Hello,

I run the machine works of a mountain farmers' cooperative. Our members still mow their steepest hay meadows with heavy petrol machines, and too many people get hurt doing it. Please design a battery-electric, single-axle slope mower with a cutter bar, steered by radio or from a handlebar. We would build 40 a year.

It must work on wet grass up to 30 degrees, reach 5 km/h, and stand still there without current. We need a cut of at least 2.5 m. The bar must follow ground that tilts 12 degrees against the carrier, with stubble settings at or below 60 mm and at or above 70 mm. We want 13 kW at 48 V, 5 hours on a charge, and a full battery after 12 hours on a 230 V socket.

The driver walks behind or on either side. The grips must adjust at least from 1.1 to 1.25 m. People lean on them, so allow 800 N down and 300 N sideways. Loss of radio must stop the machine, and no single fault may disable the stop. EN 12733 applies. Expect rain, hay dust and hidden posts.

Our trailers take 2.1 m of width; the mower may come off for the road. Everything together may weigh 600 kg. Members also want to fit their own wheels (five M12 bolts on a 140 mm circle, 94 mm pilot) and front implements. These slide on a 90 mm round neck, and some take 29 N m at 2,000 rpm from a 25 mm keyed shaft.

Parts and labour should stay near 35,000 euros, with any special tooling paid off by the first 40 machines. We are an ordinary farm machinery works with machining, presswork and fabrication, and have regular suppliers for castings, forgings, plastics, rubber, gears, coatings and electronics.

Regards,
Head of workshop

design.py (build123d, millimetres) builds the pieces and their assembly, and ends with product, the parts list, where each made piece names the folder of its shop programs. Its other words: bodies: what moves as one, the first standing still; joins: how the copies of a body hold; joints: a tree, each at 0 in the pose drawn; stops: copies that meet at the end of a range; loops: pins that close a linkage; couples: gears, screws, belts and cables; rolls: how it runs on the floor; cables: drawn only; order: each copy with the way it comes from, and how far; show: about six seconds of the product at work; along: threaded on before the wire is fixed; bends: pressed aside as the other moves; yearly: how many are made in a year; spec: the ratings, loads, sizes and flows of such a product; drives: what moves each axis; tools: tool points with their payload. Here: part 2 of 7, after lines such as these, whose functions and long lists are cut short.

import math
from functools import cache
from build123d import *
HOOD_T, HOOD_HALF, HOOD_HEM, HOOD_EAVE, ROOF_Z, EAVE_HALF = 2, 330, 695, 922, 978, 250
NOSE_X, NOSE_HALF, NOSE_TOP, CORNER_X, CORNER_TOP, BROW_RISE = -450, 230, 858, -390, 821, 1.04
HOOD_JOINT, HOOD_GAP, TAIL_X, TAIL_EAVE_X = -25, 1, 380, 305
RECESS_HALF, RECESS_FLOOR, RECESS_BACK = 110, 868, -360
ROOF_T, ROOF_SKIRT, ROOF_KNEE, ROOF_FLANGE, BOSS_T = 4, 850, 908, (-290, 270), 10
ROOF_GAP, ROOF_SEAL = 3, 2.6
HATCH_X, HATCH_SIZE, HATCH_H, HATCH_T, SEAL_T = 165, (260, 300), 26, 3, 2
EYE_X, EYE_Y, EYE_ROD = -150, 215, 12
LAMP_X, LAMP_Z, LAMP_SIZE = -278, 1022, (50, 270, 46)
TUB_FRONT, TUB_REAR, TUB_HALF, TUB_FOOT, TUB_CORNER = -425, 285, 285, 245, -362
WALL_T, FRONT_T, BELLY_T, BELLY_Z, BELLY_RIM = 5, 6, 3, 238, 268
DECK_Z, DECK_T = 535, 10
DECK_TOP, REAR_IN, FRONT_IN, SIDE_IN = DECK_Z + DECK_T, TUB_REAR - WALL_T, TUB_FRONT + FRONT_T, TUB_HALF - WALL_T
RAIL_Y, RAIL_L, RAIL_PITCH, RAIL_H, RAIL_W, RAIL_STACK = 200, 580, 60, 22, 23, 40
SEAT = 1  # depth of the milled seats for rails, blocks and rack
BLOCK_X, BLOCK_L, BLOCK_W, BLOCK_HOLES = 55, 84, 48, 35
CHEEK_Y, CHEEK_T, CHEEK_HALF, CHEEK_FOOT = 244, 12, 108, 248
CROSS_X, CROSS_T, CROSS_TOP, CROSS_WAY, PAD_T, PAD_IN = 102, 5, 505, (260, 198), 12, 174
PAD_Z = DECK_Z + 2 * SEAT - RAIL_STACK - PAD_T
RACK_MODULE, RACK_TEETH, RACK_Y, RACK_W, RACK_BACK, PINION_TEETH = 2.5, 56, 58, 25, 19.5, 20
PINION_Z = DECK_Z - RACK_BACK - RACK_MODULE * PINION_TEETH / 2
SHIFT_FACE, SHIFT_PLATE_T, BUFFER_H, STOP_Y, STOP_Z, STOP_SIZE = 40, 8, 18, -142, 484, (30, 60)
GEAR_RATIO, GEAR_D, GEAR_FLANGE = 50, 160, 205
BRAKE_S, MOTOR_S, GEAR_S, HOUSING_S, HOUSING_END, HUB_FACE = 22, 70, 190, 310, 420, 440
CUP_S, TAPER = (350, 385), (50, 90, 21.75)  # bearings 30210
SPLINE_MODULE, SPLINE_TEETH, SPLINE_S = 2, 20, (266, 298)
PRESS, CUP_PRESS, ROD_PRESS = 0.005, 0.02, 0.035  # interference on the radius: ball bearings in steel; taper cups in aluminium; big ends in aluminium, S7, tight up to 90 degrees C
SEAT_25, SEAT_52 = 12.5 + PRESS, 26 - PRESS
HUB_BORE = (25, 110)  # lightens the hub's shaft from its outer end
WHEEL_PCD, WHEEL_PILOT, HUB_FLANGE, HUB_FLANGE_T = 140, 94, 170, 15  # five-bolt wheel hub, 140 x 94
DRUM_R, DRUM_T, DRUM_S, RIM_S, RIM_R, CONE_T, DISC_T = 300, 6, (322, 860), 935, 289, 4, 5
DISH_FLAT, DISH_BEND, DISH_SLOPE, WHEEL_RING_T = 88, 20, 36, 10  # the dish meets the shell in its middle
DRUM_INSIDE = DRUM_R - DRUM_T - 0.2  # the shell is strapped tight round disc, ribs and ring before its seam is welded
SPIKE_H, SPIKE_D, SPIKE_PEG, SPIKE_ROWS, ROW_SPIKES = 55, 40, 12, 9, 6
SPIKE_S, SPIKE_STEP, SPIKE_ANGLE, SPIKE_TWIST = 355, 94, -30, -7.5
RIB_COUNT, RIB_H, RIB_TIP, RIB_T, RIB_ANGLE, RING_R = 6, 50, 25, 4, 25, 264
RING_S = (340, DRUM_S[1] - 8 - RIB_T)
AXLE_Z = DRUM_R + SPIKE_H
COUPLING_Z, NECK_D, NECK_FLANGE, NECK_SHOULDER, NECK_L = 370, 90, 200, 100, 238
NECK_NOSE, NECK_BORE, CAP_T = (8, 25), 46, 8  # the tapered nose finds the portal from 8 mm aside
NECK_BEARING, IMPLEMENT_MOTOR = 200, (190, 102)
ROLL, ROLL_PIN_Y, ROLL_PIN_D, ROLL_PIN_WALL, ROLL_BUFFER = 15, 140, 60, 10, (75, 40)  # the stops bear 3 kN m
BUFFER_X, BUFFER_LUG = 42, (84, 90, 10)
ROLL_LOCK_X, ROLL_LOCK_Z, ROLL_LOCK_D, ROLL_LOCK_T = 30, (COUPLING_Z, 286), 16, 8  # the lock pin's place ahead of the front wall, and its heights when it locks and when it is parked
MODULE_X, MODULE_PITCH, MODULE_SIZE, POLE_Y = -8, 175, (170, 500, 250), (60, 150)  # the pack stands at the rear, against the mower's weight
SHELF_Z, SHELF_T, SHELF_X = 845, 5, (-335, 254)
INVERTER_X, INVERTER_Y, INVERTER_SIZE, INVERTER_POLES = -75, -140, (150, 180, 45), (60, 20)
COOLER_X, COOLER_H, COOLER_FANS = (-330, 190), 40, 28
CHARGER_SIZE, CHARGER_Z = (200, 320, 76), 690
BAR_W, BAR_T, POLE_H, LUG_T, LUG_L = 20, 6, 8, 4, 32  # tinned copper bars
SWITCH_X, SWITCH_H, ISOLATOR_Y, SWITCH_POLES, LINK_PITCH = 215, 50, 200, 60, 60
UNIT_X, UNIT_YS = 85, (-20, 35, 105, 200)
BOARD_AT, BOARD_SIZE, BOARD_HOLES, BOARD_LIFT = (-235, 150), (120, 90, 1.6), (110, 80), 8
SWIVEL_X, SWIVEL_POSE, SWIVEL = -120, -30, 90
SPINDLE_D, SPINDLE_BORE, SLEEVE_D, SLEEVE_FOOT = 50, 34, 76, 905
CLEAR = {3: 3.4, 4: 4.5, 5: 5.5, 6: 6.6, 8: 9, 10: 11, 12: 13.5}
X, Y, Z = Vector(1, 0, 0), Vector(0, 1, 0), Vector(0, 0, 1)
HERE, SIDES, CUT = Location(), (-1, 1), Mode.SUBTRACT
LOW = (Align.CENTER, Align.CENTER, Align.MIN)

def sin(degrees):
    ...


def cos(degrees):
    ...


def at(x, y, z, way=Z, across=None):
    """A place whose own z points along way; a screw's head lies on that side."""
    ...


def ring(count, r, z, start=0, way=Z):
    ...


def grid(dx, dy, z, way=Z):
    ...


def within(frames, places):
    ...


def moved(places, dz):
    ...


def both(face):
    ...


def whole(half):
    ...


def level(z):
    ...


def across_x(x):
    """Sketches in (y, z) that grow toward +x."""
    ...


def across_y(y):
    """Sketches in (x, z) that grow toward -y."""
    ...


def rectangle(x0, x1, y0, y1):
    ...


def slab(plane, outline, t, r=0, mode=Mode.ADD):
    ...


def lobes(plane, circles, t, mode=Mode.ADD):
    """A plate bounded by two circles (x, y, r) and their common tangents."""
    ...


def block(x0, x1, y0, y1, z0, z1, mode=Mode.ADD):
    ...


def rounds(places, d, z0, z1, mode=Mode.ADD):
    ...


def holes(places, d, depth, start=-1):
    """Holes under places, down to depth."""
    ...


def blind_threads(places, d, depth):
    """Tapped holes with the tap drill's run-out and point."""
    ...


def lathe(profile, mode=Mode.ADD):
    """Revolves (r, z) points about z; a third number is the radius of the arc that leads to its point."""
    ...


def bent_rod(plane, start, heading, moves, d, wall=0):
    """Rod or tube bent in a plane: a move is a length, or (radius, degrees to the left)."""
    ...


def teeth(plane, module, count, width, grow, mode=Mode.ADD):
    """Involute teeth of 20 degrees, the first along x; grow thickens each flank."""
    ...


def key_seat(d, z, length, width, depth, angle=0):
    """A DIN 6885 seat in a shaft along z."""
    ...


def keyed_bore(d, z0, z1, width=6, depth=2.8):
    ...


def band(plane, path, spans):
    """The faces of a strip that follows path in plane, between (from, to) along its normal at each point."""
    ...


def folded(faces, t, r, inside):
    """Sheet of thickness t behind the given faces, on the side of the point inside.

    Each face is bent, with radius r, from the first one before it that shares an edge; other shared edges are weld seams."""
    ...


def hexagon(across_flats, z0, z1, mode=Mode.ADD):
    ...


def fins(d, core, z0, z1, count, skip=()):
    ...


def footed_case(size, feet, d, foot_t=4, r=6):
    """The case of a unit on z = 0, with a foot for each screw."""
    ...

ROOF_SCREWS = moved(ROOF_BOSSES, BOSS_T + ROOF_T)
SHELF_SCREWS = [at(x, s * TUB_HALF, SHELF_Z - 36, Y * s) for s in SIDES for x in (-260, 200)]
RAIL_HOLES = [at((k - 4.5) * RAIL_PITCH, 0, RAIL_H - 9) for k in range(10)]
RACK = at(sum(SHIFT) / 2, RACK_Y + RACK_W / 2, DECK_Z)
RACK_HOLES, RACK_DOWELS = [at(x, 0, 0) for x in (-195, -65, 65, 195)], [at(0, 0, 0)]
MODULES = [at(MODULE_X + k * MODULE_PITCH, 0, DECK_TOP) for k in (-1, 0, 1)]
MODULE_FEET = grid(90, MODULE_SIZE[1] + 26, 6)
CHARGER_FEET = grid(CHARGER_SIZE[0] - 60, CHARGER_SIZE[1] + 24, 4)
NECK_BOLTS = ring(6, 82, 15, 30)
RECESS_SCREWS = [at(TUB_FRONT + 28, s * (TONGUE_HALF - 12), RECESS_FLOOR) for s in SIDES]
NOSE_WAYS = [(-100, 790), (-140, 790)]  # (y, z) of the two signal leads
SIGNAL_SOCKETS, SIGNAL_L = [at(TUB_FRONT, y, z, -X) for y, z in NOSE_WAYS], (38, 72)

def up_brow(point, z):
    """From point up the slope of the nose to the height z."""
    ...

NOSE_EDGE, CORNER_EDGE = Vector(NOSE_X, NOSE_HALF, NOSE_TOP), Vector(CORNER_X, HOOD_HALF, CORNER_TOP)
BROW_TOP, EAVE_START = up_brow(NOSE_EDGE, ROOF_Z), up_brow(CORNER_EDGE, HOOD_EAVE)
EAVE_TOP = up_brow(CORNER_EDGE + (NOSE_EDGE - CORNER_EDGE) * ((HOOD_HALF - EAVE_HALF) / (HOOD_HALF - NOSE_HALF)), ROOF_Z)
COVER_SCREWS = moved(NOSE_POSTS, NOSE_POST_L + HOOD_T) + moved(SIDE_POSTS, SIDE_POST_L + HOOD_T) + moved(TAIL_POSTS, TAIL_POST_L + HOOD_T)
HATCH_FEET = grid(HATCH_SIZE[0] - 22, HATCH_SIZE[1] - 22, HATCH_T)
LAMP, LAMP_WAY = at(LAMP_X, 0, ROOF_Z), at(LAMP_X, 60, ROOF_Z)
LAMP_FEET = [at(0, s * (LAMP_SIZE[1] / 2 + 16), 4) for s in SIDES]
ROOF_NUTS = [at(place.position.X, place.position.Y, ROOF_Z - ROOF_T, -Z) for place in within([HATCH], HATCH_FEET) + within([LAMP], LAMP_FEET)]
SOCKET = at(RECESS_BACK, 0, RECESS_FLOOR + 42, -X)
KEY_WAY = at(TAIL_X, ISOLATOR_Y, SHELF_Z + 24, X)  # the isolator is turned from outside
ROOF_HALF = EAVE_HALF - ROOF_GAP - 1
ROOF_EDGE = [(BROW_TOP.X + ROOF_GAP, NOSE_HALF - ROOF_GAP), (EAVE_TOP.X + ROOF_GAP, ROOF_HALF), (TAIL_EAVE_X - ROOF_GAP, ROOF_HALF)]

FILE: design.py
@cache
def make_front_cover():
    x, nose_hem, corner_hem = HOOD_JOINT - HOOD_GAP / 2, (NOSE_X, NOSE_HALF, HOOD_HEM), (CORNER_X, HOOD_HALF, HOOD_HEM)
    corner = [nose_hem, corner_hem, CORNER_EDGE, NOSE_EDGE]
    side = [corner_hem, (x, HOOD_HALF, HOOD_HEM), (x, HOOD_HALF, HOOD_EAVE), EAVE_START, CORNER_EDGE]
    eave = [EAVE_START, (x, HOOD_HALF, HOOD_EAVE), (x, EAVE_HALF, ROOF_Z), EAVE_TOP]
    cheek = [NOSE_EDGE, CORNER_EDGE, EAVE_START, EAVE_TOP, BROW_TOP]
    low, high = up_brow(NOSE_EDGE, RECESS_FLOOR + 6), up_brow(NOSE_EDGE, NOSE_TOP + (RECESS_BACK - NOSE_X - 6) * BROW_RISE)
    brow = Plane((low.X, 0, low.Z), x_dir=high - low, z_dir=(high - low).cross(Y))
    with BuildPart() as cover:
        folded([whole([nose_hem, NOSE_EDGE]), *both(corner), *both(side), *both(eave), whole([NOSE_EDGE, BROW_TOP]), *both(cheek)], HOOD_T, HOOD_T, (0, 0, 800))
        slab(brow.offset(-5), rectangle(0, (high - low).length, 3 - RECESS_HALF, RECESS_HALF - 3), 10, 6, CUT)
        holes(COVER_SCREWS[:4], CLEAR[6], HOOD_T)
        holes([at(NOSE_X, y, z, -X) for y, z in NOSE_WAYS], 16, HOOD_T)
    return cover.part


@cache
def make_rear_cover():
    x, hem, edge, top = HOOD_JOINT + HOOD_GAP / 2, (TAIL_X, HOOD_HALF, HOOD_HEM), (TAIL_X, HOOD_HALF, HOOD_EAVE), (TAIL_EAVE_X, EAVE_HALF, ROOF_Z)
    side = [hem, edge, (x, HOOD_HALF, HOOD_EAVE), (x, HOOD_HALF, HOOD_HEM)]
    eave = [edge, top, (x, EAVE_HALF, ROOF_Z), (x, HOOD_HALF, HOOD_EAVE)]
    with BuildPart() as cover:
        folded([whole([hem, edge]), *both(side), *both(eave), whole([edge, top])], HOOD_T, HOOD_T, (0, 0, 800))
        holes(COVER_SCREWS[4:], CLEAR[6], HOOD_T)
        holes([KEY_WAY], 16, HOOD_T)
    return cover.part


@cache
def make_roof():
    out, top = TUB_HALF + BOSS_T + ROOF_T, whole([(x, y, ROOF_Z) for x, y in ROOF_EDGE])
    skirts = [band(across_x(0), [(s * ROOF_HALF, ROOF_Z), (s * out, ROOF_KNEE), (s * out, ROOF_SKIRT)], ROOF_FLANGE) for s in SIDES]
    with BuildPart() as roof:
        folded([top, *skirts[0], *skirts[1]], ROOF_T, ROOF_T, (0, 0, 800))
        holes(ROOF_SCREWS, CLEAR[8], ROOF_T)
        holes([at(SWIVEL_X, 0, ROOF_Z)], SLEEVE_D + 0.4, ROOF_T)
        holes(ROOF_NUTS, 8, ROOF_T)
        holes([LAMP_WAY], 26, ROOF_T)
        slab(level(ROOF_Z - ROOF_T), rectangle(HATCH_X - 100, HATCH_X + 100, -120, 120), ROOF_T, 20, CUT)
    return roof.part


def roof_seal(x0, x1):
    """Foam strip on the roof's edge, as far as the skirts, which lead the water off at the sides; the cover squeezes it by a fifth"""
    edge = ROOF_EDGE + [(x, -y) for x, y in reversed(ROOF_EDGE)]
    with BuildPart() as seal:
        with BuildSketch(level(ROOF_Z - ROOF_T)):
            Polygon(*reversed(edge), align=None)
            offset(amount=ROOF_SEAL, kind=Kind.INTERSECTION)
            Polygon(*reversed(edge), align=None, mode=CUT)
            Polygon(*rectangle(x0, x1, -HOOD_HALF, HOOD_HALF), align=None, mode=Mode.INTERSECT)
        extrude(amount=ROOF_T)
    return seal.part


@cache
def make_front_seal():
    return roof_seal(NOSE_X, ROOF_FLANGE[0])


@cache
def make_rear_seal():
    return roof_seal(ROOF_FLANGE[1], TAIL_X)


@cache
def make_roof_rib():
    with BuildPart() as rib:
        slab(across_x(-3), [(-232, 0), (-232, -18), (-80, -45), (80, -45), (232, -18), (232, 0)], 6)
    return rib.part


EYE_SLOPE, EYE_LEG, EYE_BEND, EYE_FOOT = 55, 36, 20, 20
EYE_MOVES = [EYE_FOOT, (EYE_BEND, EYE_SLOPE), EYE_LEG, (EYE_BEND, -2 * EYE_SLOPE), EYE_LEG, (EYE_BEND, EYE_SLOPE), EYE_FOOT]
EYE_START = (-EYE_FOOT - EYE_LEG * cos(EYE_SLOPE) - 2 * EYE_BEND * sin(EYE_SLOPE), EYE_ROD / 2)
LIFTING_EYE = (across_y(0), EYE_START, 0, EYE_MOVES, EYE_ROD)


@cache
def make_lifting_eye():
    with BuildPart() as eye:
        bent_rod(*LIFTING_EYE)
    return eye.part


@cache
def make_hatch():
    w, d = HATCH_SIZE
    with BuildPart() as hatch:
        slab(level(0), rectangle(-w / 2, w / 2, -d / 2, d / 2), HATCH_T, 10)
        for inset, z0, z1, mode in ((20, HATCH_T, HATCH_H, Mode.ADD), (21.5, 0, HATCH_H - HATCH_T, CUT)):
            for z, more in ((z0, 0), (z1, 26)):
                with BuildSketch(level(z)):
                    RectangleRounded(w - 2 * (inset + more) + 24, d - 2 * (inset + more), 12)
            loft(mode=mode)
        holes(HATCH_FEET, 9.4, HATCH_T)
        holes([at(-20, 0, HATCH_H)], 10, HATCH_T)
    return hatch.part


@cache
def make_hatch_seal():
    """Drawn as it sits: the sleeves leave it two thirds of its height"""
    w, d = HATCH_SIZE[0] / 2, HATCH_SIZE[1] / 2
    with BuildPart() as seal:
        slab(level(-SEAL_T), rectangle(-w, w, -d, d), SEAL_T, 10)
        slab(level(-SEAL_T), rectangle(6 - w, w - 6, 6 - d, d - 6), SEAL_T, 4, CUT)
    return seal.part


@cache
def make_antenna():
    with BuildPart() as antenna:
        slab(level(0), rectangle(-45, 45, -18, 18), 13, 12)
        fillet(antenna.edges().group_by(Axis.Z)[-1], 4)
    return antenna.part


@cache
def make_lamp():
    (deep, long, high), z = LAMP_SIZE, LAMP_Z - ROOF_Z
    with BuildPart() as lamp:
        slab(across_y(long / 2), rectangle(-deep / 2, deep / 2, z - high / 2, z + high / 2), long, 7)
        for k in (-1, 0, 1):  # cooling grooves
            block(deep / 2 - 7, deep / 2, 12 - long / 2, long / 2 - 12, z + 10 * k - 2.5, z + 10 * k + 2.5, CUT)
        block(-deep / 2, 6 - deep / 2, 14 - long / 2, long / 2 - 14, z - 15, z + 15, CUT)
        for s in SIDES:
            block(-16, 16, s * long / 2, s * (long / 2 + 4), 0, z + 12)
            block(-16, 16, s * long / 2, s * (long / 2 + 28), 0, 4)
        holes(LAMP_FEET, CLEAR[6], 4)
    return lamp.part


@cache
def make_lamp_lens():
    with BuildPart() as lens:
        block(-2, 0, 14 - LAMP_SIZE[1] / 2, LAMP_SIZE[1] / 2 - 14, -15, 15)
        with Locations(*[at(-2, 40 * (k - 2.5), 0, -X) for k in range(6)]):
            Cone(13, 8, 3.5, align=LOW)
    return lens.part


@cache
def make_socket_recess():
    back, floor = RECESS_BACK + 2, RECESS_FLOOR - 2
    lip = NOSE_X + (RECESS_FLOOR - NOSE_TOP) / BROW_RISE + 4
    top = floor + (back - lip - 2) * BROW_RISE
    wall = whole([(back, RECESS_HALF, floor), (back, RECESS_HALF, top)])
    cheek = [(back, RECESS_HALF, floor), (back, RECESS_HALF, top), (lip + 8, RECESS_HALF, floor + 8), (lip + 8, RECESS_HALF, floor)]
    with BuildPart() as recess:
        folded([wall, whole([(back, RECESS_HALF, floor), (lip, RECESS_HALF, floor)]), *both(cheek)], 2, 2, (NOSE_X, 0, ROOF_Z))
        holes([SOCKET], 40, 2)
        holes(RECESS_SCREWS, CLEAR[4], 2)
    return recess.part


@cache
def make_socket():
    with BuildPart() as socket:
        lathe([(0, -30), (19.9, -30), (19.9, -6), (20.5, -2), (19.9, -2), (19.9, 0), (26, 0), (26, 4), (22, 4), (22, 16), (16, 16), (16, 0), (0, 0)])
    return socket.part


@cache
def make_plug():
    with BuildPart() as plug:
        lathe([(0, 0), (16, 0), (16, 16), (24, 16), (24, 48), (17, 75), (0, 75)])
    return plug.part


@cache
def make_signal_socket():
    with BuildPart() as socket:
        lathe([(0, -14), (8, -14), (8, 0), (5.95, 0), (5.95, SIGNAL_L[0]), (0, SIGNAL_L[0])])
        hexagon(19, 0, 5)
    return socket.part


@cache
def make_signal_plug():
    end = SIGNAL_L[0]
    with BuildPart() as plug:
        lathe([(5.93, end - 8), (8, end - 8), (8, end + 6), (7, end + 6), (7, end + 24), (4.5, SIGNAL_L[1]), (0, SIGNAL_L[1]), (0, end), (5.93, end)])
    return plug.part


@cache
def make_roof_nut():
    with BuildPart() as nut:
        hexagon(11, 0, 5)
        rounds([HERE], 7.9, -0.75, 0)
        rounds([HERE], 6, -1, 5, CUT)
    return nut.part


# ======== Axle shift: a welded carriage on two profile rails, moved by rack and pinion

BLOCKS = [at(i * BLOCK_X, s * RAIL_Y, DECK_Z + SEAT, -Z) for s in SIDES for i in SIDES]
BLOCK_THREADS = grid(BLOCK_HOLES, BLOCK_HOLES, RAIL_STACK)
DRIVES = [at(0, 0, AXLE_Z, Y * s, X) for s in SIDES]
GEAR_SCREWS = ring(8, 92, CHEEK_Y + CHEEK_T + 12, 22.5)
SHIFT_DRIVE = at(0, SHIFT_FACE, PINION_Z, Y, Z)
SHIFT_THREADS = ring(4, 33, 0, 45)
PINION_AT = RACK_Y - SHIFT_FACE
RAIL_UNIT = "profile rail and carriage 25, standard, 580 long, 26.5 kN"
BRUSH_UNIT = "slot seal 554 x 199 with two opposed rows of nylon bristles in an aluminium frame"
CHAIN_UNIT = "energy chain 66 x 26 with a shelf, radius 75, 850 long, opens along its inner side"
SHIFT_UNIT = "planetary servo gearmotor 48 V 200 W, 100 N m, 16 rpm, with spring brake, multi-turn encoder and CAN driver"


def rail_section(length, play):
    w, waist = RAIL_W / 2 + play, 8.3 + play
    half = [(w, -play), (w, 10 + play), (waist, 12.8 + play), (waist, 15 - play), (w, 17.6 - play), (w, 21 + play), (w - 1, RAIL_H + play)]
    slab(across_x(-length / 2), half + [(-y, z) for y, z in reversed(half)], length, mode=CUT if play else Mode.ADD)


@cache
def make_rail():
    with BuildPart() as rail:
        rail_section(RAIL_L, 0)
        holes(RAIL_HOLES, 7, RAIL_H)
        rounds(RAIL_HOLES, 11, 0, 9, CUT)
    return rail.part


@cache
def make_rail_carriage():
    with BuildPart() as carriage:
        block(-29, 29, -BLOCK_W / 2, BLOCK_W / 2, 5.5, RAIL_STACK)
        block(-BLOCK_L / 2, BLOCK_L / 2, 1 - BLOCK_W / 2, BLOCK_W / 2 - 1, 5.5, RAIL_STACK - 2)
        rail_section(BLOCK_L, 0.05)
        holes(BLOCK_THREADS, 6, 8)
    return carriage.part


@cache
def make_axle_cheek():
    with BuildPart() as cheek:
        slab(level(0), rectangle(-CHEEK_HALF, CHEEK_HALF, CHEEK_FOOT - AXLE_Z, PAD_Z - AXLE_Z), CHEEK_T)
        rounds([HERE], GEAR_D + 0.6, 0, CHEEK_T, CUT)
        holes(moved(GEAR_SCREWS, -CHEEK_Y), 10, 30)
    return cheek.part


@cache
def make_cross_wall():
    """At the front its opening passes over the implement motor; at the rear the cables come in by it."""
    half, (w, h) = [(CHEEK_Y, CHEEK_FOOT), (CHEEK_Y, PAD_Z), (PAD_IN - 1, PAD_Z), (PAD_IN - 1, PAD_Z + PAD_T), (90, PAD_Z + PAD_T), (70, CROSS_TOP)], CROSS_WAY
    with BuildPart() as wall:
        slab(level(0), half + [(-y, z) for y, z in reversed(half)], CROSS_T)
        slab(level(0), rectangle(-w / 2, w / 2, COUPLING_Z - h / 2, COUPLING_Z + h / 2), CROSS_T, h / 2 - 4, CUT)
    return wall.part


@cache
def make_axle_pad(seat=True):
    with BuildPart() as pad:
        slab(level(0), rectangle(-CROSS_X, CROSS_X, PAD_IN - RAIL_Y, CHEEK_Y + CHEEK_T - RAIL_Y), PAD_T)
        holes(within([Pos(i * BLOCK_X, 0, 0) for i in SIDES], grid(BLOCK_HOLES, BLOCK_HOLES, PAD_T)), 7, PAD_T)
        holes([at(0, 10, PAD_T)], 44, PAD_T)
        if seat:
            block(-CROSS_X, CROSS_X, PAD_IN - RAIL_Y, BLOCK_W / 2 + 1, PAD_T - SEAT, PAD_T, CUT)
    return pad.part


@cache
def make_shift_tie():
    """Leads the pinion's force from the shift plate to the right pad."""
    with BuildPart() as tie:
        slab(level(PAD_Z), rectangle(0, 60, SHIFT_FACE + SHIFT_PLATE_T, PAD_IN), CROSS_T)
    return tie.part


@cache
def make_shift_plate():
    half, low, high = CROSS_X - CROSS_T, COUPLING_Z + CROSS_WAY[1] / 2 + 2 - PINION_Z, CROSS_TOP - PINION_Z
    with BuildPart() as plate:
        slab(level(0), [(-42, -36), (low, -half), (high, -half), (40, -36), (40, 36), (high, half), (low, half), (-42, 36)], SHIFT_PLATE_T)
        rounds([HERE], 40.4, 0, SHIFT_PLATE_T, CUT)
        block(0, 40, -14, 14, 0, SHIFT_PLATE_T, CUT)  # the motor's shaft drops in here
        rounds(SHIFT_THREADS, CLEAR[6], 0, SHIFT_PLATE_T, CUT)
    return plate.part


@cache
def make_shift_motor():
    with BuildPart() as motor:
        lathe([(0, -205), (33, -205), (35, -203), (35, -110), (40, -105), (40, 0), (20, 0), (20, 4), (10.05, 4), (10.05, -30), (25, -30), (25, -90), (0, -90)])
        holes(SHIFT_THREADS, 6, 12)
    return motor.part


@cache
def make_shift_motor_shaft():
    end = PINION_AT + RACK_W - 1
    with BuildPart() as shaft:
        lathe([(0, -89.95), (24.9, -89.95), (24.9, -30.05), (10, -30.05), (10, 5), (13, 5), (13, PINION_AT), (10, PINION_AT), (10, end), (0, end)])
        block(0, 12.5, -3, 3, PINION_AT + 2, end - 2)  # its key, DIN 6885 6 x 6
        holes([at(0, 0, end)], 6, 14)
    return shaft.part


@cache
def make_pinion():
    with BuildPart() as pinion:
        teeth(level(0), RACK_MODULE, PINION_TEETH, RACK_W, -0.08)
        lathe([(0, 0), (10.52, 0), (10.02, 0.5), (10.02, RACK_W - 0.5), (10.52, RACK_W), (0, RACK_W)], CUT)
        block(0, 12.8, -3.01, 3.01, 0, RACK_W, CUT)
    return pinion.part


RACK_PITCH = math.pi * RACK_MODULE
RACK_GAPS = [k * RACK_PITCH - RACK.position.X for k in range(-35, RACK_TEETH - 35)]
RACK_ENDS = (RACK_GAPS[0] - RACK_PITCH / 2, RACK_GAPS[-1] + RACK_PITCH / 2)


@cache
def make_rack():
    flank = RACK_MODULE * math.tan(math.radians(20))
    tip, root = -RACK_BACK - RACK_MODULE, 1.25 * RACK_MODULE - RACK_BACK
    gap = [(-RACK_PITCH / 4 - flank, tip), (1.25 * flank - RACK_PITCH / 4, root), (RACK_PITCH / 4 - 1.25 * flank, root), (RACK_PITCH / 4 + flank, tip)]
    with BuildPart() as rack:
        slab(across_y(RACK_W / 2), [(RACK_ENDS[0], 0), (RACK_ENDS[0], tip), *[(x + u, z) for x in RACK_GAPS for u, z in gap], (RACK_ENDS[1], tip), (RACK_ENDS[1], 0)], RACK_W)
        blind_threads(RACK_HOLES, 6, 12)
        holes(RACK_DOWELS, 6, 9)
    return rack.part


@cache
def make_rack_shim():
    """Peeled on assembly until the pinion has its backlash."""
    with BuildPart() as shim:
        block(*RACK_ENDS, -RACK_W / 2, RACK_W / 2, 0, SEAT)
        holes(moved(RACK_HOLES + RACK_DOWELS, SEAT), 7, SEAT)
    return shim.part


# ======== Wheel drives: encoder, brake, motor, planetary gearbox and a hub on taper roller bearings

MOTOR_SCREWS = ring(4, 70, GEAR_S - 12, 45, -Z)
BRAKE_SCREWS = ring(3, 52, BRAKE_S, 60, -Z)
ENCODER_SCREWS = ring(2, 26, BRAKE_S - 3, 90, -Z)
HOUSING_SCREWS = ring(5, WHEEL_PCD / 2, HOUSING_S + 14, 36)
WHEEL_BOLTS = ring(5, WHEEL_PCD / 2, HUB_FACE + DISC_T + WHEEL_RING_T)
TAPERS = [at(0, 0, CUP_S[0], -Z), at(0, 0, CUP_S[1])]
CONE_BACKS = (CUP_S[0] - TAPER[2], CUP_S[1] + TAPER[2])
HUB_THREAD = (SPLINE_S[1] + 18, CONE_BACKS[0] + 1)
WHEEL_MOTOR = "permanent-magnet motor 48 V 3.5 kW, 3000 rpm, 11 N m, with winding sensor"
WHEEL_GEAR = "two-stage planetary gearbox 50:1, 550 N m, 1100 N m peak"
WHEEL_BRAKE = "spring-applied brake 20 N m, 12 V 24 W"
SHAFT_BEARING = "ball bearing 6205-2RS, 25 x 52 x 15"
HUB_BEARING = "taper roller bearing 30210, 50 x 90 x 21.75"


@cache
def make_wheel_motor():
    with BuildPart() as motor:
        lathe([(10.05, MOTOR_S), (60, MOTOR_S), (60, GEAR_S - 12), (79, GEAR_S - 12), (79, GEAR_S), (50, GEAR_S), (50, GEAR_S + 3), (10.05, GEAR_S + 3),
               (10.05, GEAR_S - 15), (38.5, GEAR_S - 15), (38.5, MOTOR_S + 18), (10.05, MOTOR_S + 18)])
        fins(156, 120, MOTOR_S + 34, GEAR_S - 12, 24, (3, 9, 15, 21))
        rounds([at(55, 0, MOTOR_S + 17, X)], 30, 0, 21)  # keyed socket for the phases, the encoder and the winding sensor
        holes(MOTOR_SCREWS, CLEAR[6], 12, 0)
        holes(moved(BRAKE_SCREWS, BRAKE_S - MOTOR_S), 6, 12)
    return motor.part


@cache
def make_wheel_rotor():
    with BuildPart() as rotor:
        rounds([HERE], 20, BRAKE_S + 1, GEAR_S + 32)
        rounds([HERE], 76, MOTOR_S + 18.05, GEAR_S - 15.05)
        block(0, 12.5, -3, 3, GEAR_S + 7, GEAR_S + 30)  # its keys, DIN 6885 6 x 6
        block(0, 12.5, -3, 3, MOTOR_S - 20, MOTOR_S - 4)
    return rotor.part


@cache
def make_wheel_brake():
    with BuildPart() as brake:
        lathe([(14, BRAKE_S), (60, BRAKE_S), (60, MOTOR_S), (18, MOTOR_S), (18, MOTOR_S - 6), (46, MOTOR_S - 6), (46, MOTOR_S - 14), (18, MOTOR_S - 14), (18, MOTOR_S - 24), (14, MOTOR_S - 24)])
        lathe(rectangle(58, 60, MOTOR_S - 21, MOTOR_S - 20), CUT)  # air gap behind the armature plate
        holes(BRAKE_SCREWS, CLEAR[6], MOTOR_S - BRAKE_S)
        holes(moved(ENCODER_SCREWS, -3), 4, 8)
    return brake.part


@cache
def make_brake_disc():
    with BuildPart() as disc:
        rounds([HERE], 34, MOTOR_S - 22, MOTOR_S - 2)
        rounds([HERE], 90, MOTOR_S - 13.95, MOTOR_S - 6.05)
        keyed_bore(20, BRAKE_S, MOTOR_S)
    return disc.part


@cache
def make_wheel_encoder():
    with BuildPart() as encoder:
        rounds([HERE], 62, BRAKE_S - 3, BRAKE_S)
        rounds([HERE], 40, BRAKE_S - 12, BRAKE_S - 3)
        holes(ENCODER_SCREWS, CLEAR[4], 3, 0)
    return encoder.part


@cache
def make_wheel_gearbox():
    seat, r = CHEEK_Y + CHEEK_T, GEAR_D / 2
    with BuildPart() as case:
        lathe([(50.03, GEAR_S), (r - 1, GEAR_S), (r, GEAR_S + 1), (r, seat), (GEAR_FLANGE / 2, seat), (GEAR_FLANGE / 2, seat + 12), (r, seat + 12), (r, HOUSING_S), (55.02, HOUSING_S),
               (55.02, HOUSING_S - 5), (35.05, HOUSING_S - 5), (35.05, HOUSING_S - 15), (60, HOUSING_S - 15), (60, GEAR_S + 14), (20.05, GEAR_S + 14), (20.05, GEAR_S + 4), (50.03, GEAR_S + 4)])
        holes(GEAR_SCREWS, CLEAR[10], 12, 0)
        holes(moved(MOTOR_SCREWS, -12), 6, 12)
        holes(moved(HOUSING_SCREWS, -14), 10, 20)
    return case.part


@cache
def make_gearbox_input():
    with BuildPart() as sun:
        rounds([HERE], 40, GEAR_S + 5, GEAR_S + 14.05)
        rounds([HERE], 70, GEAR_S + 14.05, GEAR_S + 40)
        keyed_bore(20, GEAR_S, GEAR_S + 34)
    return sun.part


@cache
def make_gearbox_output():
    with BuildPart() as carrier:
        rounds([HERE], 119.9, GEAR_S + 40.05, HOUSING_S - 15.05)
        rounds([HERE], 70, HOUSING_S - 15.05, HOUSING_S - 6)
        teeth(level(SPLINE_S[0] - 2), SPLINE_MODULE, SPLINE_TEETH, 50, 0.1, CUT)
        rounds([HERE], SPLINE_MODULE * (SPLINE_TEETH - 1), SPLINE_S[0] - 2, HOUSING_S, CUT)
    return carrier.part


@cache
def make_hub_housing():
    seat, nose = TAPER[1] / 2 - CUP_PRESS, HOUSING_S - 4
    with BuildPart() as housing:
        lathe([(seat + 1, nose), (54, nose), (55, nose + 1), (55, HOUSING_S), (79.5, HOUSING_S), (80, HOUSING_S + 0.5), (80, HOUSING_S + 13.5), (79.5, HOUSING_S + 14),
               (58, HOUSING_S + 14), (56, HOUSING_S + 16), (56, HOUSING_END - 1), (55, HOUSING_END), (seat + 1, HOUSING_END), (seat, HOUSING_END - 1),
               (seat, CUP_S[1]), (41, CUP_S[1]), (41, CUP_S[0]), (seat, CUP_S[0]), (seat, nose + 1)])
        holes(HOUSING_SCREWS, CLEAR[10], 14, 0)
    return housing.part


@cache
def make_wheel_hub(bored=True):
    r, seat, back, end = TAPER[0] / 2, TAPER[0] / 2 + 2 * PRESS, HUB_FACE - HUB_FLANGE_T, HUB_FACE + 8
    with BuildPart() as hub:
        lathe([(0, SPLINE_S[1]), (17, SPLINE_S[1]), (17, HUB_THREAD[0]), (r - 1, HUB_THREAD[0]), (r, HUB_THREAD[0] + 1), (r, HUB_THREAD[1] + 1), (seat, HUB_THREAD[1] + 2),
               (seat, CONE_BACKS[1]), (34, CONE_BACKS[1]), (35, CONE_BACKS[1] + 1.5),
               (35, back), (29.97, back), (29.97, end - 1), (29, end), (0, end)])
        teeth(level(SPLINE_S[0]), SPLINE_MODULE, SPLINE_TEETH, SPLINE_S[1] - SPLINE_S[0], -0.02)
        if bored:
            holes([at(0, 0, end)], *HUB_BORE)
    return hub.part


@cache
def make_hub_flange():
    r, back, pilot = HUB_FLANGE / 2, HUB_FACE - HUB_FLANGE_T, WHEEL_PILOT / 2
    with BuildPart() as flange:
        lathe([(31, back), (r - 1, back), (r, back + 1), (r, HUB_FACE - 1), (r - 1, HUB_FACE), (pilot, HUB_FACE), (pilot, HUB_FACE + 11), (pilot - 1, HUB_FACE + 12),
               (35, HUB_FACE + 12), (30, HUB_FACE + 7), (30, back + 1)])
        holes(moved(WHEEL_BOLTS, -DISC_T - WHEEL_RING_T), 12, HUB_FLANGE_T, 0)
        holes(moved(HOUSING_SCREWS, HUB_FACE - HOUSING_S - 14), 18, HUB_FLANGE_T, 0)  # the driver reaches the housing's screws through these
    return flange.part


@cache
def make_hub_bearing_cup():
    with BuildPart() as cup:
        lathe([(36.75, 0), (TAPER[1] / 2 - 1, 0), (TAPER[1] / 2, 1), (TAPER[1] / 2, 17), (41.6, 17)])
    return cup.part


@cache
def make_hub_bearing_cone():
    with BuildPart() as cone:
        lathe([(TAPER[0] / 2, 1.75), (30, 1.75), (30, 3), (37.57, 3), (41.28, 16), (34, 18.5), (34, TAPER[2]), (TAPER[0] / 2 + 1, TAPER[2]), (TAPER[0] / 2, TAPER[2] - 1)])
    return cone.part


@cache
def make_hub_seal():
    """Its lip is drawn as it sits on the shaft"""
    with BuildPart() as seal:
        lathe([(43, 0), (45, 0), (45, 10), (36, 10), (35, 3), (37, 2), (38, 8), (43, 8)])
    return seal.part


# ======== Drums: rolled shell, spun cone and dish, rings, ribs and six spikes in each of nine slanted rows


def spike_places(hand):
    """hand is 1 on the left drum and -1 on the right one, which is its mirror image."""
    places = []
    for row in range(SPIKE_ROWS):
        for k in range(ROW_SPIKES):
            angle = SPIKE_ANGLE + 360 * row / SPIKE_ROWS + k * SPIKE_TWIST
            out = Vector(sin(angle), hand * cos(angle), 0)
            places.append(at(*(out * DRUM_R + Z * (SPIKE_S + k * SPIKE_STEP)), out, Z))
    return places


def drum_shell(hand):
    with BuildPart() as shell:
        lathe(rectangle(DRUM_R - DRUM_T, DRUM_R, *DRUM_S))
        holes(spike_places(hand), SPIKE_PEG + 0.5, DRUM_T + 1)
    return shell.part


@cache
def make_left_drum_shell():
    return drum_shell(1)


@cache
def make_right_drum_shell():
    return drum_shell(-1)


CONE_LIP, CONE_BEND, CONE_SLOPE = 3, 8, 83  # the flat rim is what the spinning lathe clamps


def cone_bend(angle, out=0):
    r = CONE_BEND + out
    return RIM_R - CONE_BEND + r * sin(angle), CONE_BEND - r * cos(angle)


CONE_RISE = (RIM_S - DRUM_S[1] - CONE_T - cone_bend(CONE_SLOPE)[1]) / sin(CONE_SLOPE)
CONE_INSIDE = [(RIM_R - CONE_BEND - CONE_LIP, 0), *[cone_bend(CONE_SLOPE * k / 10) for k in range(11)], (cone_bend(CONE_SLOPE)[0] + CONE_RISE * cos(CONE_SLOPE), RIM_S - DRUM_S[1] - CONE_T)]


@cache
def make_drum_cone():
    (r0, _), (r1, z1) = CONE_INSIDE[0], CONE_INSIDE[-1]
    with BuildPart() as cone:
        lathe([(r0, 0), (r0, -CONE_T), cone_bend(0, CONE_T), (*cone_bend(CONE_SLOPE, CONE_T), -CONE_BEND - CONE_T), (r1 + CONE_T * sin(CONE_SLOPE), z1 - CONE_T * cos(CONE_SLOPE)), (r1, z1),
               cone_bend(CONE_SLOPE), (*cone_bend(0), CONE_BEND)])
    return cone.part


def dish_point(angle, out=0, run=0):
    """On the dish's bend, or run beyond its end; out is measured from the hollow side."""
    r = DISH_BEND + out
    return DISH_FLAT + r * sin(angle) + run * cos(angle), DISH_BEND - r * cos(angle) + run * sin(angle)


DISH_RUN = (DRUM_INSIDE - dish_point(DISH_SLOPE, DISC_T)[0]) / cos(DISH_SLOPE)
DISH_INSIDE = [(WHEEL_PILOT / 2 + 0.2, 0), *[dish_point(DISH_SLOPE * k / 6) for k in range(7)], dish_point(DISH_SLOPE, 0, DISH_RUN)]


@cache
def make_drum_disc():
    """A dish, which bears the wheel's moment in its plane; nothing is welded to it within 240 of the axle."""
    bore = DISH_INSIDE[0][0]
    with BuildPart() as disc:
        lathe([(bore, 0), (bore, -DISC_T), dish_point(0, DISC_T), (*dish_point(DISH_SLOPE, DISC_T), -DISH_BEND - DISC_T), dish_point(DISH_SLOPE, DISC_T, DISH_RUN), DISH_INSIDE[-1],
               dish_point(DISH_SLOPE), (*dish_point(0), DISH_BEND)])
        holes(ring(5, WHEEL_PCD / 2, 0), CLEAR[12], DISC_T)
    return disc.part


@cache
def make_wheel_ring():
    """Clamps the dish all round to the hub flange"""
    with BuildPart() as clamp:
        lathe(rectangle(WHEEL_PILOT / 2 + 0.5, HUB_FLANGE / 2, 0, WHEEL_RING_T))
        holes(ring(5, WHEEL_PCD / 2, WHEEL_RING_T), CLEAR[12], WHEEL_RING_T)
    return clamp.part


@cache
def make_drum_rib():
    r, end = DRUM_INSIDE, RING_S[1] - HUB_FACE - DISC_T
    edge, toe = DISH_INSIDE[-1], dish_point(DISH_SLOPE, 0, DISH_RUN - (RIB_H - DISC_T * sin(DISH_SLOPE)) / cos(DISH_SLOPE))
    with BuildPart() as rib:
        slab(across_y(RIB_T / 2), [edge, (r, edge[1] + 5), (r, end), (r - RIB_TIP, end), toe], RIB_T)
    return rib.part


@cache
def make_drum_ring():
    with BuildPart() as stiffener:
        lathe(rectangle(RING_R, DRUM_INSIDE, 0, RIB_T))
    return stiffener.part


@cache
def make_spike():
    with BuildPart() as spike:
        lathe([(0, -DRUM_T), (SPIKE_PEG / 2 - 0.5, -DRUM_T), (SPIKE_PEG / 2, 0.5 - DRUM_T), (SPIKE_PEG / 2, 0), (SPIKE_D / 2, 0), (SPIKE_D / 2, 8), (2, SPIKE_H, -110), (0, SPIKE_H)])
    return spike.part


# ======== Front coupling with the implement drive

NECK_END = NECK_L + NECK_NOSE[1]
NECK_THREADS = ring(4, 30, NECK_END, 45)
IMPLEMENT_UNIT = "axial-flux motor 48 V 6 kW, 2000 rpm, 29 N m, hollow shaft, with encoder"
IMPLEMENT_KEYS = (-45, NECK_END - 24)
IMPLEMENT_SEATS = [(25, z, 32, 8, 4, 0) for z in IMPLEMENT_KEYS]
ROLL_BUFFER_Z = COUPLING_Z + ROLL_PIN_Y * sin(ROLL) + ROLL_PIN_D / 2 + ROLL_BUFFER[1]
ROLL_BUFFERS = [at(TUB_FRONT - BUFFER_X, s * ROLL_PIN_Y * cos(ROLL), ROLL_BUFFER_Z, -Z) for s in SIDES]
ROLL_LOCK_Y = ROLL_PIN_Y * cos(ROLL) + BUFFER_LUG[1] / 2  # the plate lies against the left buffer lug's edge
ROLL_LOCKS = [at(TUB_FRONT - ROLL_LOCK_X, -ROLL_LOCK_Y - ROLL_LOCK_T, z, -Y) for z in ROLL_LOCK_Z]


@cache
def make_coupling_neck():
    r, bore, seat = NECK_D / 2 - 0.03, NECK_BORE / 2, NECK_BEARING + 15
    with BuildPart() as neck:
        lathe([(46, -5), (54, -5), (55, -4), (55, 15), (57, 15), (57, NECK_SHOULDER - 1), (56, NECK_SHOULDER), (r, NECK_SHOULDER), (r, NECK_L), (r - NECK_NOSE[0], NECK_END),
               (bore + 0.5, NECK_END), (bore, NECK_END - 0.5), (bore, seat), (SEAT_52, seat), (SEAT_52, NECK_BEARING), (27, NECK_BEARING - 2), (35, NECK_BEARING - 10),
               (35, NECK_SHOULDER - 6), (46, NECK_SHOULDER - 17)])
        blind_threads(NECK_THREADS, 8, 19)
    return neck.part


@cache
def make_neck_flange():
    with BuildPart() as flange:
        lathe(rectangle(55.1, NECK_FLANGE / 2, 0, 15))
        holes(NECK_BOLTS, CLEAR[12], 15, 0)
    return flange.part


@cache
def make_implement_motor():
    (d, length), face = IMPLEMENT_MOTOR, -FRONT_T
    back = face - length
    with BuildPart() as motor:
        lathe([(20.05, face), (d / 2, face), (d / 2, face - 26), (d / 2 - 12, face - 26), (d / 2 - 12, back), (20.05, back), (20.05, back + 14), (72, back + 14), (72, face - 28), (20.05, face - 28)])
        fins(d, d - 24, back + 4, face - 26, 28, (0,))
        rounds([at(d / 2 - 14, 0, face - 45, X)], 36, 0, 30)  # keyed socket for the phases, the encoder and the winding sensor
        holes(moved(NECK_BOLTS, -15 - FRONT_T), 12, 22)
    return motor.part


@cache
def make_implement_rotor():
    face, back = -FRONT_T, -FRONT_T - IMPLEMENT_MOTOR[1]
    with BuildPart() as rotor:
        rounds([HERE], 40, back + 1, face - 2)
        rounds([HERE], 142, back + 14.05, face - 28.05)
        keyed_bore(25, face - 62, face, 8, 3.3)
        rounds([HERE], CLEAR[8], back, face, CUT)
        rounds([HERE], 16, back, face - 68, CUT)
    return rotor.part


@cache
def make_implement_shaft():
    tail, seat, end = -FRONT_T - 60, -FRONT_T - 2, NECK_END - 3
    with BuildPart() as shaft:
        lathe([(0, tail), (11.5, tail), (12.5, tail + 1), (12.5, seat), (15, seat), (15, NECK_BEARING), (SEAT_25, NECK_BEARING), (SEAT_25, NECK_BEARING + 15),
               (12.495, NECK_BEARING + 16), (12.495, end - 1), (11.5, end), (0, end)])  # 25 h6 beyond the bearing, for the members' hubs
        blind_threads([at(0, 0, tail, -Z)], 8, 20)
        for seat in IMPLEMENT_SEATS:
            key_seat(*seat)
    return shaft.part


@cache
def make_coupling_cap():
    """Keeps the implement on the neck; the hub of a driven implement reaches the shaft through it."""
    r, (taper, nose), bore = NECK_D / 2 + 0.5, NECK_NOSE, NECK_BORE / 2 - 1
    with BuildPart() as cap:
        lathe([(r, 0), (61, 0), (62, 1), (62, 8), (44, nose + CAP_T), (bore, nose + CAP_T), (bore, nose), (r - taper, nose)])
        holes(moved(NECK_THREADS, CAP_T - NECK_L), CLEAR[8], CAP_T)
    return cap.part


@cache
def make_shaft_plug():
    """Keeps the dirt from the shaft while the mower, which has a motor of its own, is on; its ribs are drawn as one skin"""
    r = NECK_BORE / 2 - 0.96
    with BuildPart() as plug:
        lathe([(r - 2, 1), (r - 0.5, 1), (r, 2), (r, CAP_T), (0, CAP_T), (0, CAP_T - 2), (r - 2, CAP_T - 2)])
    return plug.part


@cache
def make_buffer_lug():
    length, w, t = BUFFER_LUG
    with BuildPart() as lug:
        slab(level(-t), rectangle(BUFFER_X - length, BUFFER_X, -w / 2, w / 2), t)
        holes([HERE], 12, t)
    return lug.part


@cache
def make_roll_lock_plate():
    """Its upper hole faces the left roll pin; in the lower one the lock pin is parked clear of it"""
    with BuildPart() as plate:
        slab(across_y(-ROLL_LOCK_Y), rectangle(TUB_FRONT - 52, TUB_FRONT, BELLY_RIM + 4, ROLL_BUFFER_Z + BUFFER_LUG[2]), ROLL_LOCK_T)
        holes(ROLL_LOCKS, ROLL_LOCK_D + 0.2, ROLL_LOCK_T)
    return plate.part


@cache
def make_roll_lock_pin():
    r, t = ROLL_LOCK_D / 2 - 0.05, ROLL_LOCK_T
    with BuildPart() as pin:
        lathe([(0, -34), (r - 1, -34), (r, -32), (r, -t - 4), (r + 0.7, -t), (r, -t), (r, 0), (13, 0), (9, 8), (16, 12), (16, 18), (0, 18)])  # the sprung ball is drawn as a ring
    return pin.part


@cache
def make_buffer_gusset():
    length, _, t = BUFFER_LUG
    with BuildPart() as gusset:
        slab(across_y(3), [(BUFFER_X, -t), (BUFFER_X - length + 4, -t), (BUFFER_X - length + 4, -t - 10), (BUFFER_X - 10, -t - 110), (BUFFER_X, -t - 110)], 6)
    return gusset.part


# ======== Battery and electrics

MODULE_POLES = [at(0, y, MODULE_SIZE[2] + POLE_H) for y in POLE_Y]
INVERTERS = [at(INVERTER_X + k * MODULE_PITCH, INVERTER_Y, SHELF_Z) for k in (-1, 0, 1)]
INVERTER_FEET = grid(INVERTER_SIZE[0] - 16, INVERTER_SIZE[1] - 20, 8)
INVERTER_TOPS = [at(0, y, INVERTER_SIZE[2] + POLE_H) for y in INVERTER_POLES]
MOTOR_SOCKET, CONTROL_SOCKETS = at(0, -65, INVERTER_SIZE[2]), [at(s * (INVERTER_SIZE[0] / 2 - 20), 70, 26, X * s) for s in SIDES]
MOTOR_PLUGS, PLUG_END = [place * MOTOR_SOCKET * Rot(0, 0, turn) for place, turn in zip(INVERTERS, (180, 205, 205))], at(32, 0, 24, X)
COOLER_THREADS = [at(place.position.X, place.position.Y, SHELF_Z - SHELF_T) for place in within(INVERTERS, INVERTER_FEET)]
BARS = within(MODULES[1:2], MODULE_POLES) + within(INVERTERS[1:2], INVERTER_TOPS)  # minus and plus of the pack, minus and plus of the inverters
BAR_HOLES = [at(k * MODULE_PITCH, 0, BAR_T) for k in (-1, 0, 1)]
SWITCHES = [at(SWITCH_X, ISOLATOR_Y - k * (SWITCH_POLES + LINK_PITCH), SHELF_Z) for k in range(3)]  # isolator, fuse under the hatch, contactor
SWITCH_FEET = [at(s * 30, 0, 4) for s in SIDES]
SWITCH_TOPS = [at(0, s * SWITCH_POLES / 2, SWITCH_H) for s in SIDES]
LINKS = [place * Pos(0, -(SWITCH_POLES + LINK_PITCH) / 2, SWITCH_H) for place in SWITCHES[:2]]
LINK_HOLES = [at(0, s * LINK_PITCH / 2, BAR_T) for s in SIDES]
END_POLES = [SWITCHES[0] * SWITCH_TOPS[1], SWITCHES[2] * SWITCH_TOPS[0]]
BAR_POLES = within(BARS, BAR_HOLES) + within(LINKS, LINK_HOLES)
MAIN_POLES, BRANCH_POLES = {1: 135, 3: 35, 7: 85, 11: 23}, {2: 0, 6: 135, 8: 45, 10: 40, 14: 180}  # a bar's pole and the heading of its lug
MAIN_LUGS = [BAR_POLES[k] * Rot(0, 0, turn) for k, turn in MAIN_POLES.items()] + [place * Rot(0, 0, turn) for place, turn in zip(END_POLES, (180, 203))]
CHARGER_FUSE, FUSE_POLE = BAR_POLES[15], at(32, 0, 26)  # on the link behind isolator and main fuse
CHARGER_LUG = CHARGER_FUSE * FUSE_POLE * Rot(0, 0, 40)
BRANCH_LUGS = [BAR_POLES[k] * Rot(0, 0, turn) for k, turn in BRANCH_POLES.items()]
BRANCH_LUGS.insert(1, CHARGER_LUG)
TAKEN_POLES = sorted({*MAIN_POLES, *BRANCH_POLES, 15})

FUSE_BOX, SAFETY_RELAY, SMALL_BATTERY, CONVERTER = (at(UNIT_X, y, SHELF_Z) for y in UNIT_YS)
RECEIVER = at(-250, -5, SHELF_Z)
UNIT_FEET = [at(s * 70, 0, 4) for s in SIDES]
BOARD, BOARD_COVER = at(*BOARD_AT, SHELF_Z + BOARD_LIFT), at(*BOARD_AT, SHELF_Z)
BOARD_SCREWS = grid(*BOARD_HOLES, BOARD_SIZE[2])
BOARD_COVER_FEET = [at(s * (BOARD_SIZE[0] / 2 + 18), 0, 4) for s in SIDES]
BOARD_PORTS = {  # x on the board, the edge that it faces, and poles
    "safety relay": (-40, 1, 4), "left brake": (-26, 1, 2), "right brake": (-17, 1, 2), "shift drive": (-5.5, 1, 4), "front limit": (7.5, 1, 3), "rear limit": (19, 1, 3),
    "cooler": (29.5, 1, 2), "key": (42, 1, 4),
    "mower bus": (-43.5, -1, 3), "mower stop": (-33, -1, 2), "lamp": (-24, -1, 2), "receiver": (-12.5, -1, 4), "handlebar": (1.5, -1, 4), "inverters": (15.5, -1, 4),
    "contactor": (27, -1, 2), "supply": (40.5, -1, 3),
}
SHELF_UNIT_SCREWS = within(SWITCHES, SWITCH_FEET) + within([CONVERTER, SMALL_BATTERY, RECEIVER, FUSE_BOX, SAFETY_RELAY], UNIT_FEET) + within([BOARD_COVER], BOARD_COVER_FEET)
SHELF_WAYS = ((-75, 168, 58, 78),)  # x, y and half sizes of the cable way


def poles(places, base):
    for place in places:
        rounds([place], 22, base - place.position.Z, 0)
    holes(places, 8, 14)


@cache
def make_battery_module():
    w, d, h = MODULE_SIZE
    with BuildPart() as module:
        footed_case(MODULE_SIZE, MODULE_FEET, 8, 6, 8)
        block(-w / 2, w / 2, 30 - d / 2, d / 2 - 30, 0, 10, CUT)
        for k in range(-4, 5):  # ribs of the case
            for s in SIDES:
                block(s * (w / 2 - 3), s * w / 2, 50 * k - 15, 50 * k + 15, 30, h - 30, CUT)
        poles(MODULE_POLES, h)
        block(-20, 20, -15, 15, h, h + 12)  # CAN socket
    return module.part


@cache
def make_charger():
    h, w, deep = CHARGER_SIZE
    with BuildPart() as charger:
        footed_case(CHARGER_SIZE, CHARGER_FEET, 6)
        for k in (*range(-9, -2), *range(3, 10)):  # fins
            block(-h / 2, h / 2, 16 * k - 5, 16 * k + 5, deep - 20, deep, CUT)
        for d, height in ((60, 4), (52, 24)):  # the inlet under its cap
            rounds([at(-60, 0, deep)], d, 0, height)
    return charger.part


def panel_body(t, depth):
    """Neck and catch of a 22 mm control behind a panel of thickness t."""
    return [(0, -depth), (11, -depth), (11, -t - 4), (11.7, -t), (11, -t), (11, 0)]


@cache
def make_key_switch():
    with BuildPart() as switch:
        lathe([*panel_body(WALL_T, 45), (15, 0), (15, 10), (10, 14), (0, 14)])
        block(-1.2, 1.2, -11, 11, 14, 38)
    return switch.part


@cache
def make_bus_bar():
    with BuildPart() as bar:
        slab(level(0), rectangle(-MODULE_PITCH - 15, MODULE_PITCH + 15, -BAR_W / 2, BAR_W / 2), BAR_T)
        holes(BAR_HOLES, CLEAR[8], BAR_T)
    return bar.part


@cache
def make_bus_link():
    with BuildPart() as link:
        slab(level(0), rectangle(-BAR_W / 2, BAR_W / 2, -LINK_PITCH / 2 - 15, LINK_PITCH / 2 + 15), BAR_T)
        holes(LINK_HOLES, CLEAR[8], BAR_T)
    return link.part


@cache
def make_shelf():
    top = whole([(x, SIDE_IN, SHELF_Z) for x in SHELF_X])
    flange = [(x, SIDE_IN, z) for x, z in rectangle(*SHELF_X, SHELF_Z - 50, SHELF_Z)]
    with BuildPart() as shelf:
        folded([top, *both(flange)], SHELF_T, 7, (0, 0, 500))
        holes(SHELF_SCREWS, 5, WALL_T + SHELF_T)
        holes(within(INVERTERS, INVERTER_FEET), CLEAR[5], 16)
        holes(SHELF_UNIT_SCREWS, 5, 16)
        holes(within([BOARD], BOARD_SCREWS), 3, 16)
        for x, y, w, d in SHELF_WAYS:
            slab(level(SHELF_Z - SHELF_T), rectangle(x - w, x + w, y - d, y + d), SHELF_T, 20, CUT)
    return shelf.part


@cache
def make_inverter():
    w, d, h = INVERTER_SIZE
    with BuildPart() as inverter:
        slab(level(0), rectangle(-w / 2, w / 2, -d / 2, d / 2), 8, 6)
        slab(level(8), rectangle(20 - w / 2, w / 2 - 20, -d / 2, d / 2), h - 8, 8)
        holes(INVERTER_FEET, CLEAR[5], 8)
        poles(INVERTER_TOPS, h)
        rounds([MOTOR_SOCKET], 30, 0, 12)  # keyed socket for the phases, the encoder and the winding sensor
        with Locations(*CONTROL_SOCKETS):  # keyed sockets for CAN and safe torque off, in and out
            Box(22, 14, 6, align=LOW)
    return inverter.part


@cache
def make_motor_plug():
    with BuildPart() as plug:
        lathe([(14.98, 0), (20, 0), (20, 42), (0, 42), (0, 12), (14.98, 12)])
        rounds([PLUG_END], 32, -16, 0)
    return plug.part


@cache
def make_inverter_cooler():
    """Under the shelf; its fans draw air along the fins and blow it out through the rear wall. 450 W warm the inverters by 27 K."""
    (x0, x1), half, top = COOLER_X, INVERTER_SIZE[1] / 2, SHELF_Z - SHELF_T
    with BuildPart() as cooler:
        block(x0, x1 + COOLER_FANS, INVERTER_Y - half, INVERTER_Y + half, top - COOLER_H, top)
        for k in range(-12, 13):
            block(x0, x1, INVERTER_Y + 7 * k - 2.75, INVERTER_Y + 7 * k + 2.75, top - COOLER_H + 1, top - (9 if abs(k) > 10 else 4), CUT)
        rounds([at(x1, INVERTER_Y + 44 * (k - 1.5), top - COOLER_H / 2, X) for k in range(4)], 37, 0, COOLER_FANS, CUT)
        holes(COOLER_THREADS, 5, 8)
    return cooler.part


def switch_case():
    footed_case((44, SWITCH_POLES + 30, SWITCH_H - POLE_H), SWITCH_FEET, 5)
    poles(SWITCH_TOPS, SWITCH_H - POLE_H)


@cache
def make_main_fuse():
    with BuildPart() as fuse:
        switch_case()
        block(-11, 11, -13, 13, SWITCH_H - POLE_H, SWITCH_H + 4)
    return fuse.part


@cache
def make_charger_fuse():
    x, z = FUSE_POLE.position.X, FUSE_POLE.position.Z
    with BuildPart() as fuse:
        slab(level(0), rectangle(-10, x + 11, -10, 10), LUG_T, 3)
        slab(level(LUG_T), rectangle(x - 11, x + 11, -11, 11), z - LUG_T, 3)
        holes([at(0, 0, LUG_T)], CLEAR[8], LUG_T)
        holes([FUSE_POLE], 8, 14)
    return fuse.part


@cache
def make_isolator():
    with BuildPart() as isolator:
        switch_case()
        holes([at(22, 0, KEY_WAY.position.Z - SHELF_Z, X)], 11.9, 20)
    return isolator.part


@cache
def make_isolator_handle():
    with BuildPart() as handle:
        rounds([HERE], 11.94, SWITCH_X + 2 - TAIL_X, 6)
        rounds([HERE], 26, 4, 9)
        slab(level(9), rectangle(-26, 26, -6, 6), 16, 5)
    return handle.part


@cache
def make_contactor():
    with BuildPart() as contactor:
        switch_case()
        block(-20, 20, -4, 4, SWITCH_H - POLE_H, SWITCH_H + 20)
    return contactor.part


def unit_case(depth, height, grooves):
    footed_case((120, depth, height), UNIT_FEET, 5)
    for k in range(grooves):
        y = (k - (grooves - 1) / 2) * 11
        block(-60, 60, y - 3, y + 3, height - 10, height, CUT)


@cache
def make_converter():
    with BuildPart() as converter:
        unit_case(90, 40, 7)
    return converter.part


@cache
def make_wake_up_battery():
    with BuildPart() as battery:
        unit_case(80, 85, 0)
    return battery.part


@cache
def make_radio_receiver():
    with BuildPart() as receiver:
        unit_case(70, 40, 0)
    return receiver.part


@cache
def make_fuse_box():
    with BuildPart() as box:
        unit_case(50, 30, 0)
    return box.part


@cache
def make_safety_relay():
    with BuildPart() as relay:
        unit_case(45, 60, 0)
    return relay.part


@cache
def make_earth_lug():
    with BuildPart() as lug:
        lobes(level(0), [(0, 0, 7), (0, -16, 3)], 1)
        holes([at(0, 0, 1)], 6.4, 1)
    return lug.part


@cache
def make_controller_board():
    w, d, t = BOARD_SIZE
    with BuildPart() as board:
        slab(level(0), rectangle(-w / 2, w / 2, -d / 2, d / 2), t)
        holes(BOARD_SCREWS, 3.2, t)
    return board.part


@cache
def make_board_cover():
    w, d, h = BOARD_SIZE[0] + 16, BOARD_SIZE[1] + 16, 42
    with BuildPart() as cover:
        footed_case((w, d, h), BOARD_COVER_FEET, 5)
        slab(level(0), rectangle(2.5 - w / 2, w / 2 - 2.5, 2.5 - d / 2, d / 2 - 2.5), h - 2.5, 3.5, CUT)
        block(-52, 52, -d, d, 0, 26, CUT)  # the leads leave on both sides
    return cover.part


@cache
def make_cable_lug(barrel):
    with BuildPart() as lug:
        lobes(level(0), [(0, 0, 10), (14, 0, barrel / 2)], LUG_T)
        rounds([at(16, 0, 8.5, X)], barrel, 0, LUG_L - 16)
        holes([at(0, 0, LUG_T)], CLEAR[8], LUG_T)
    return lug.part
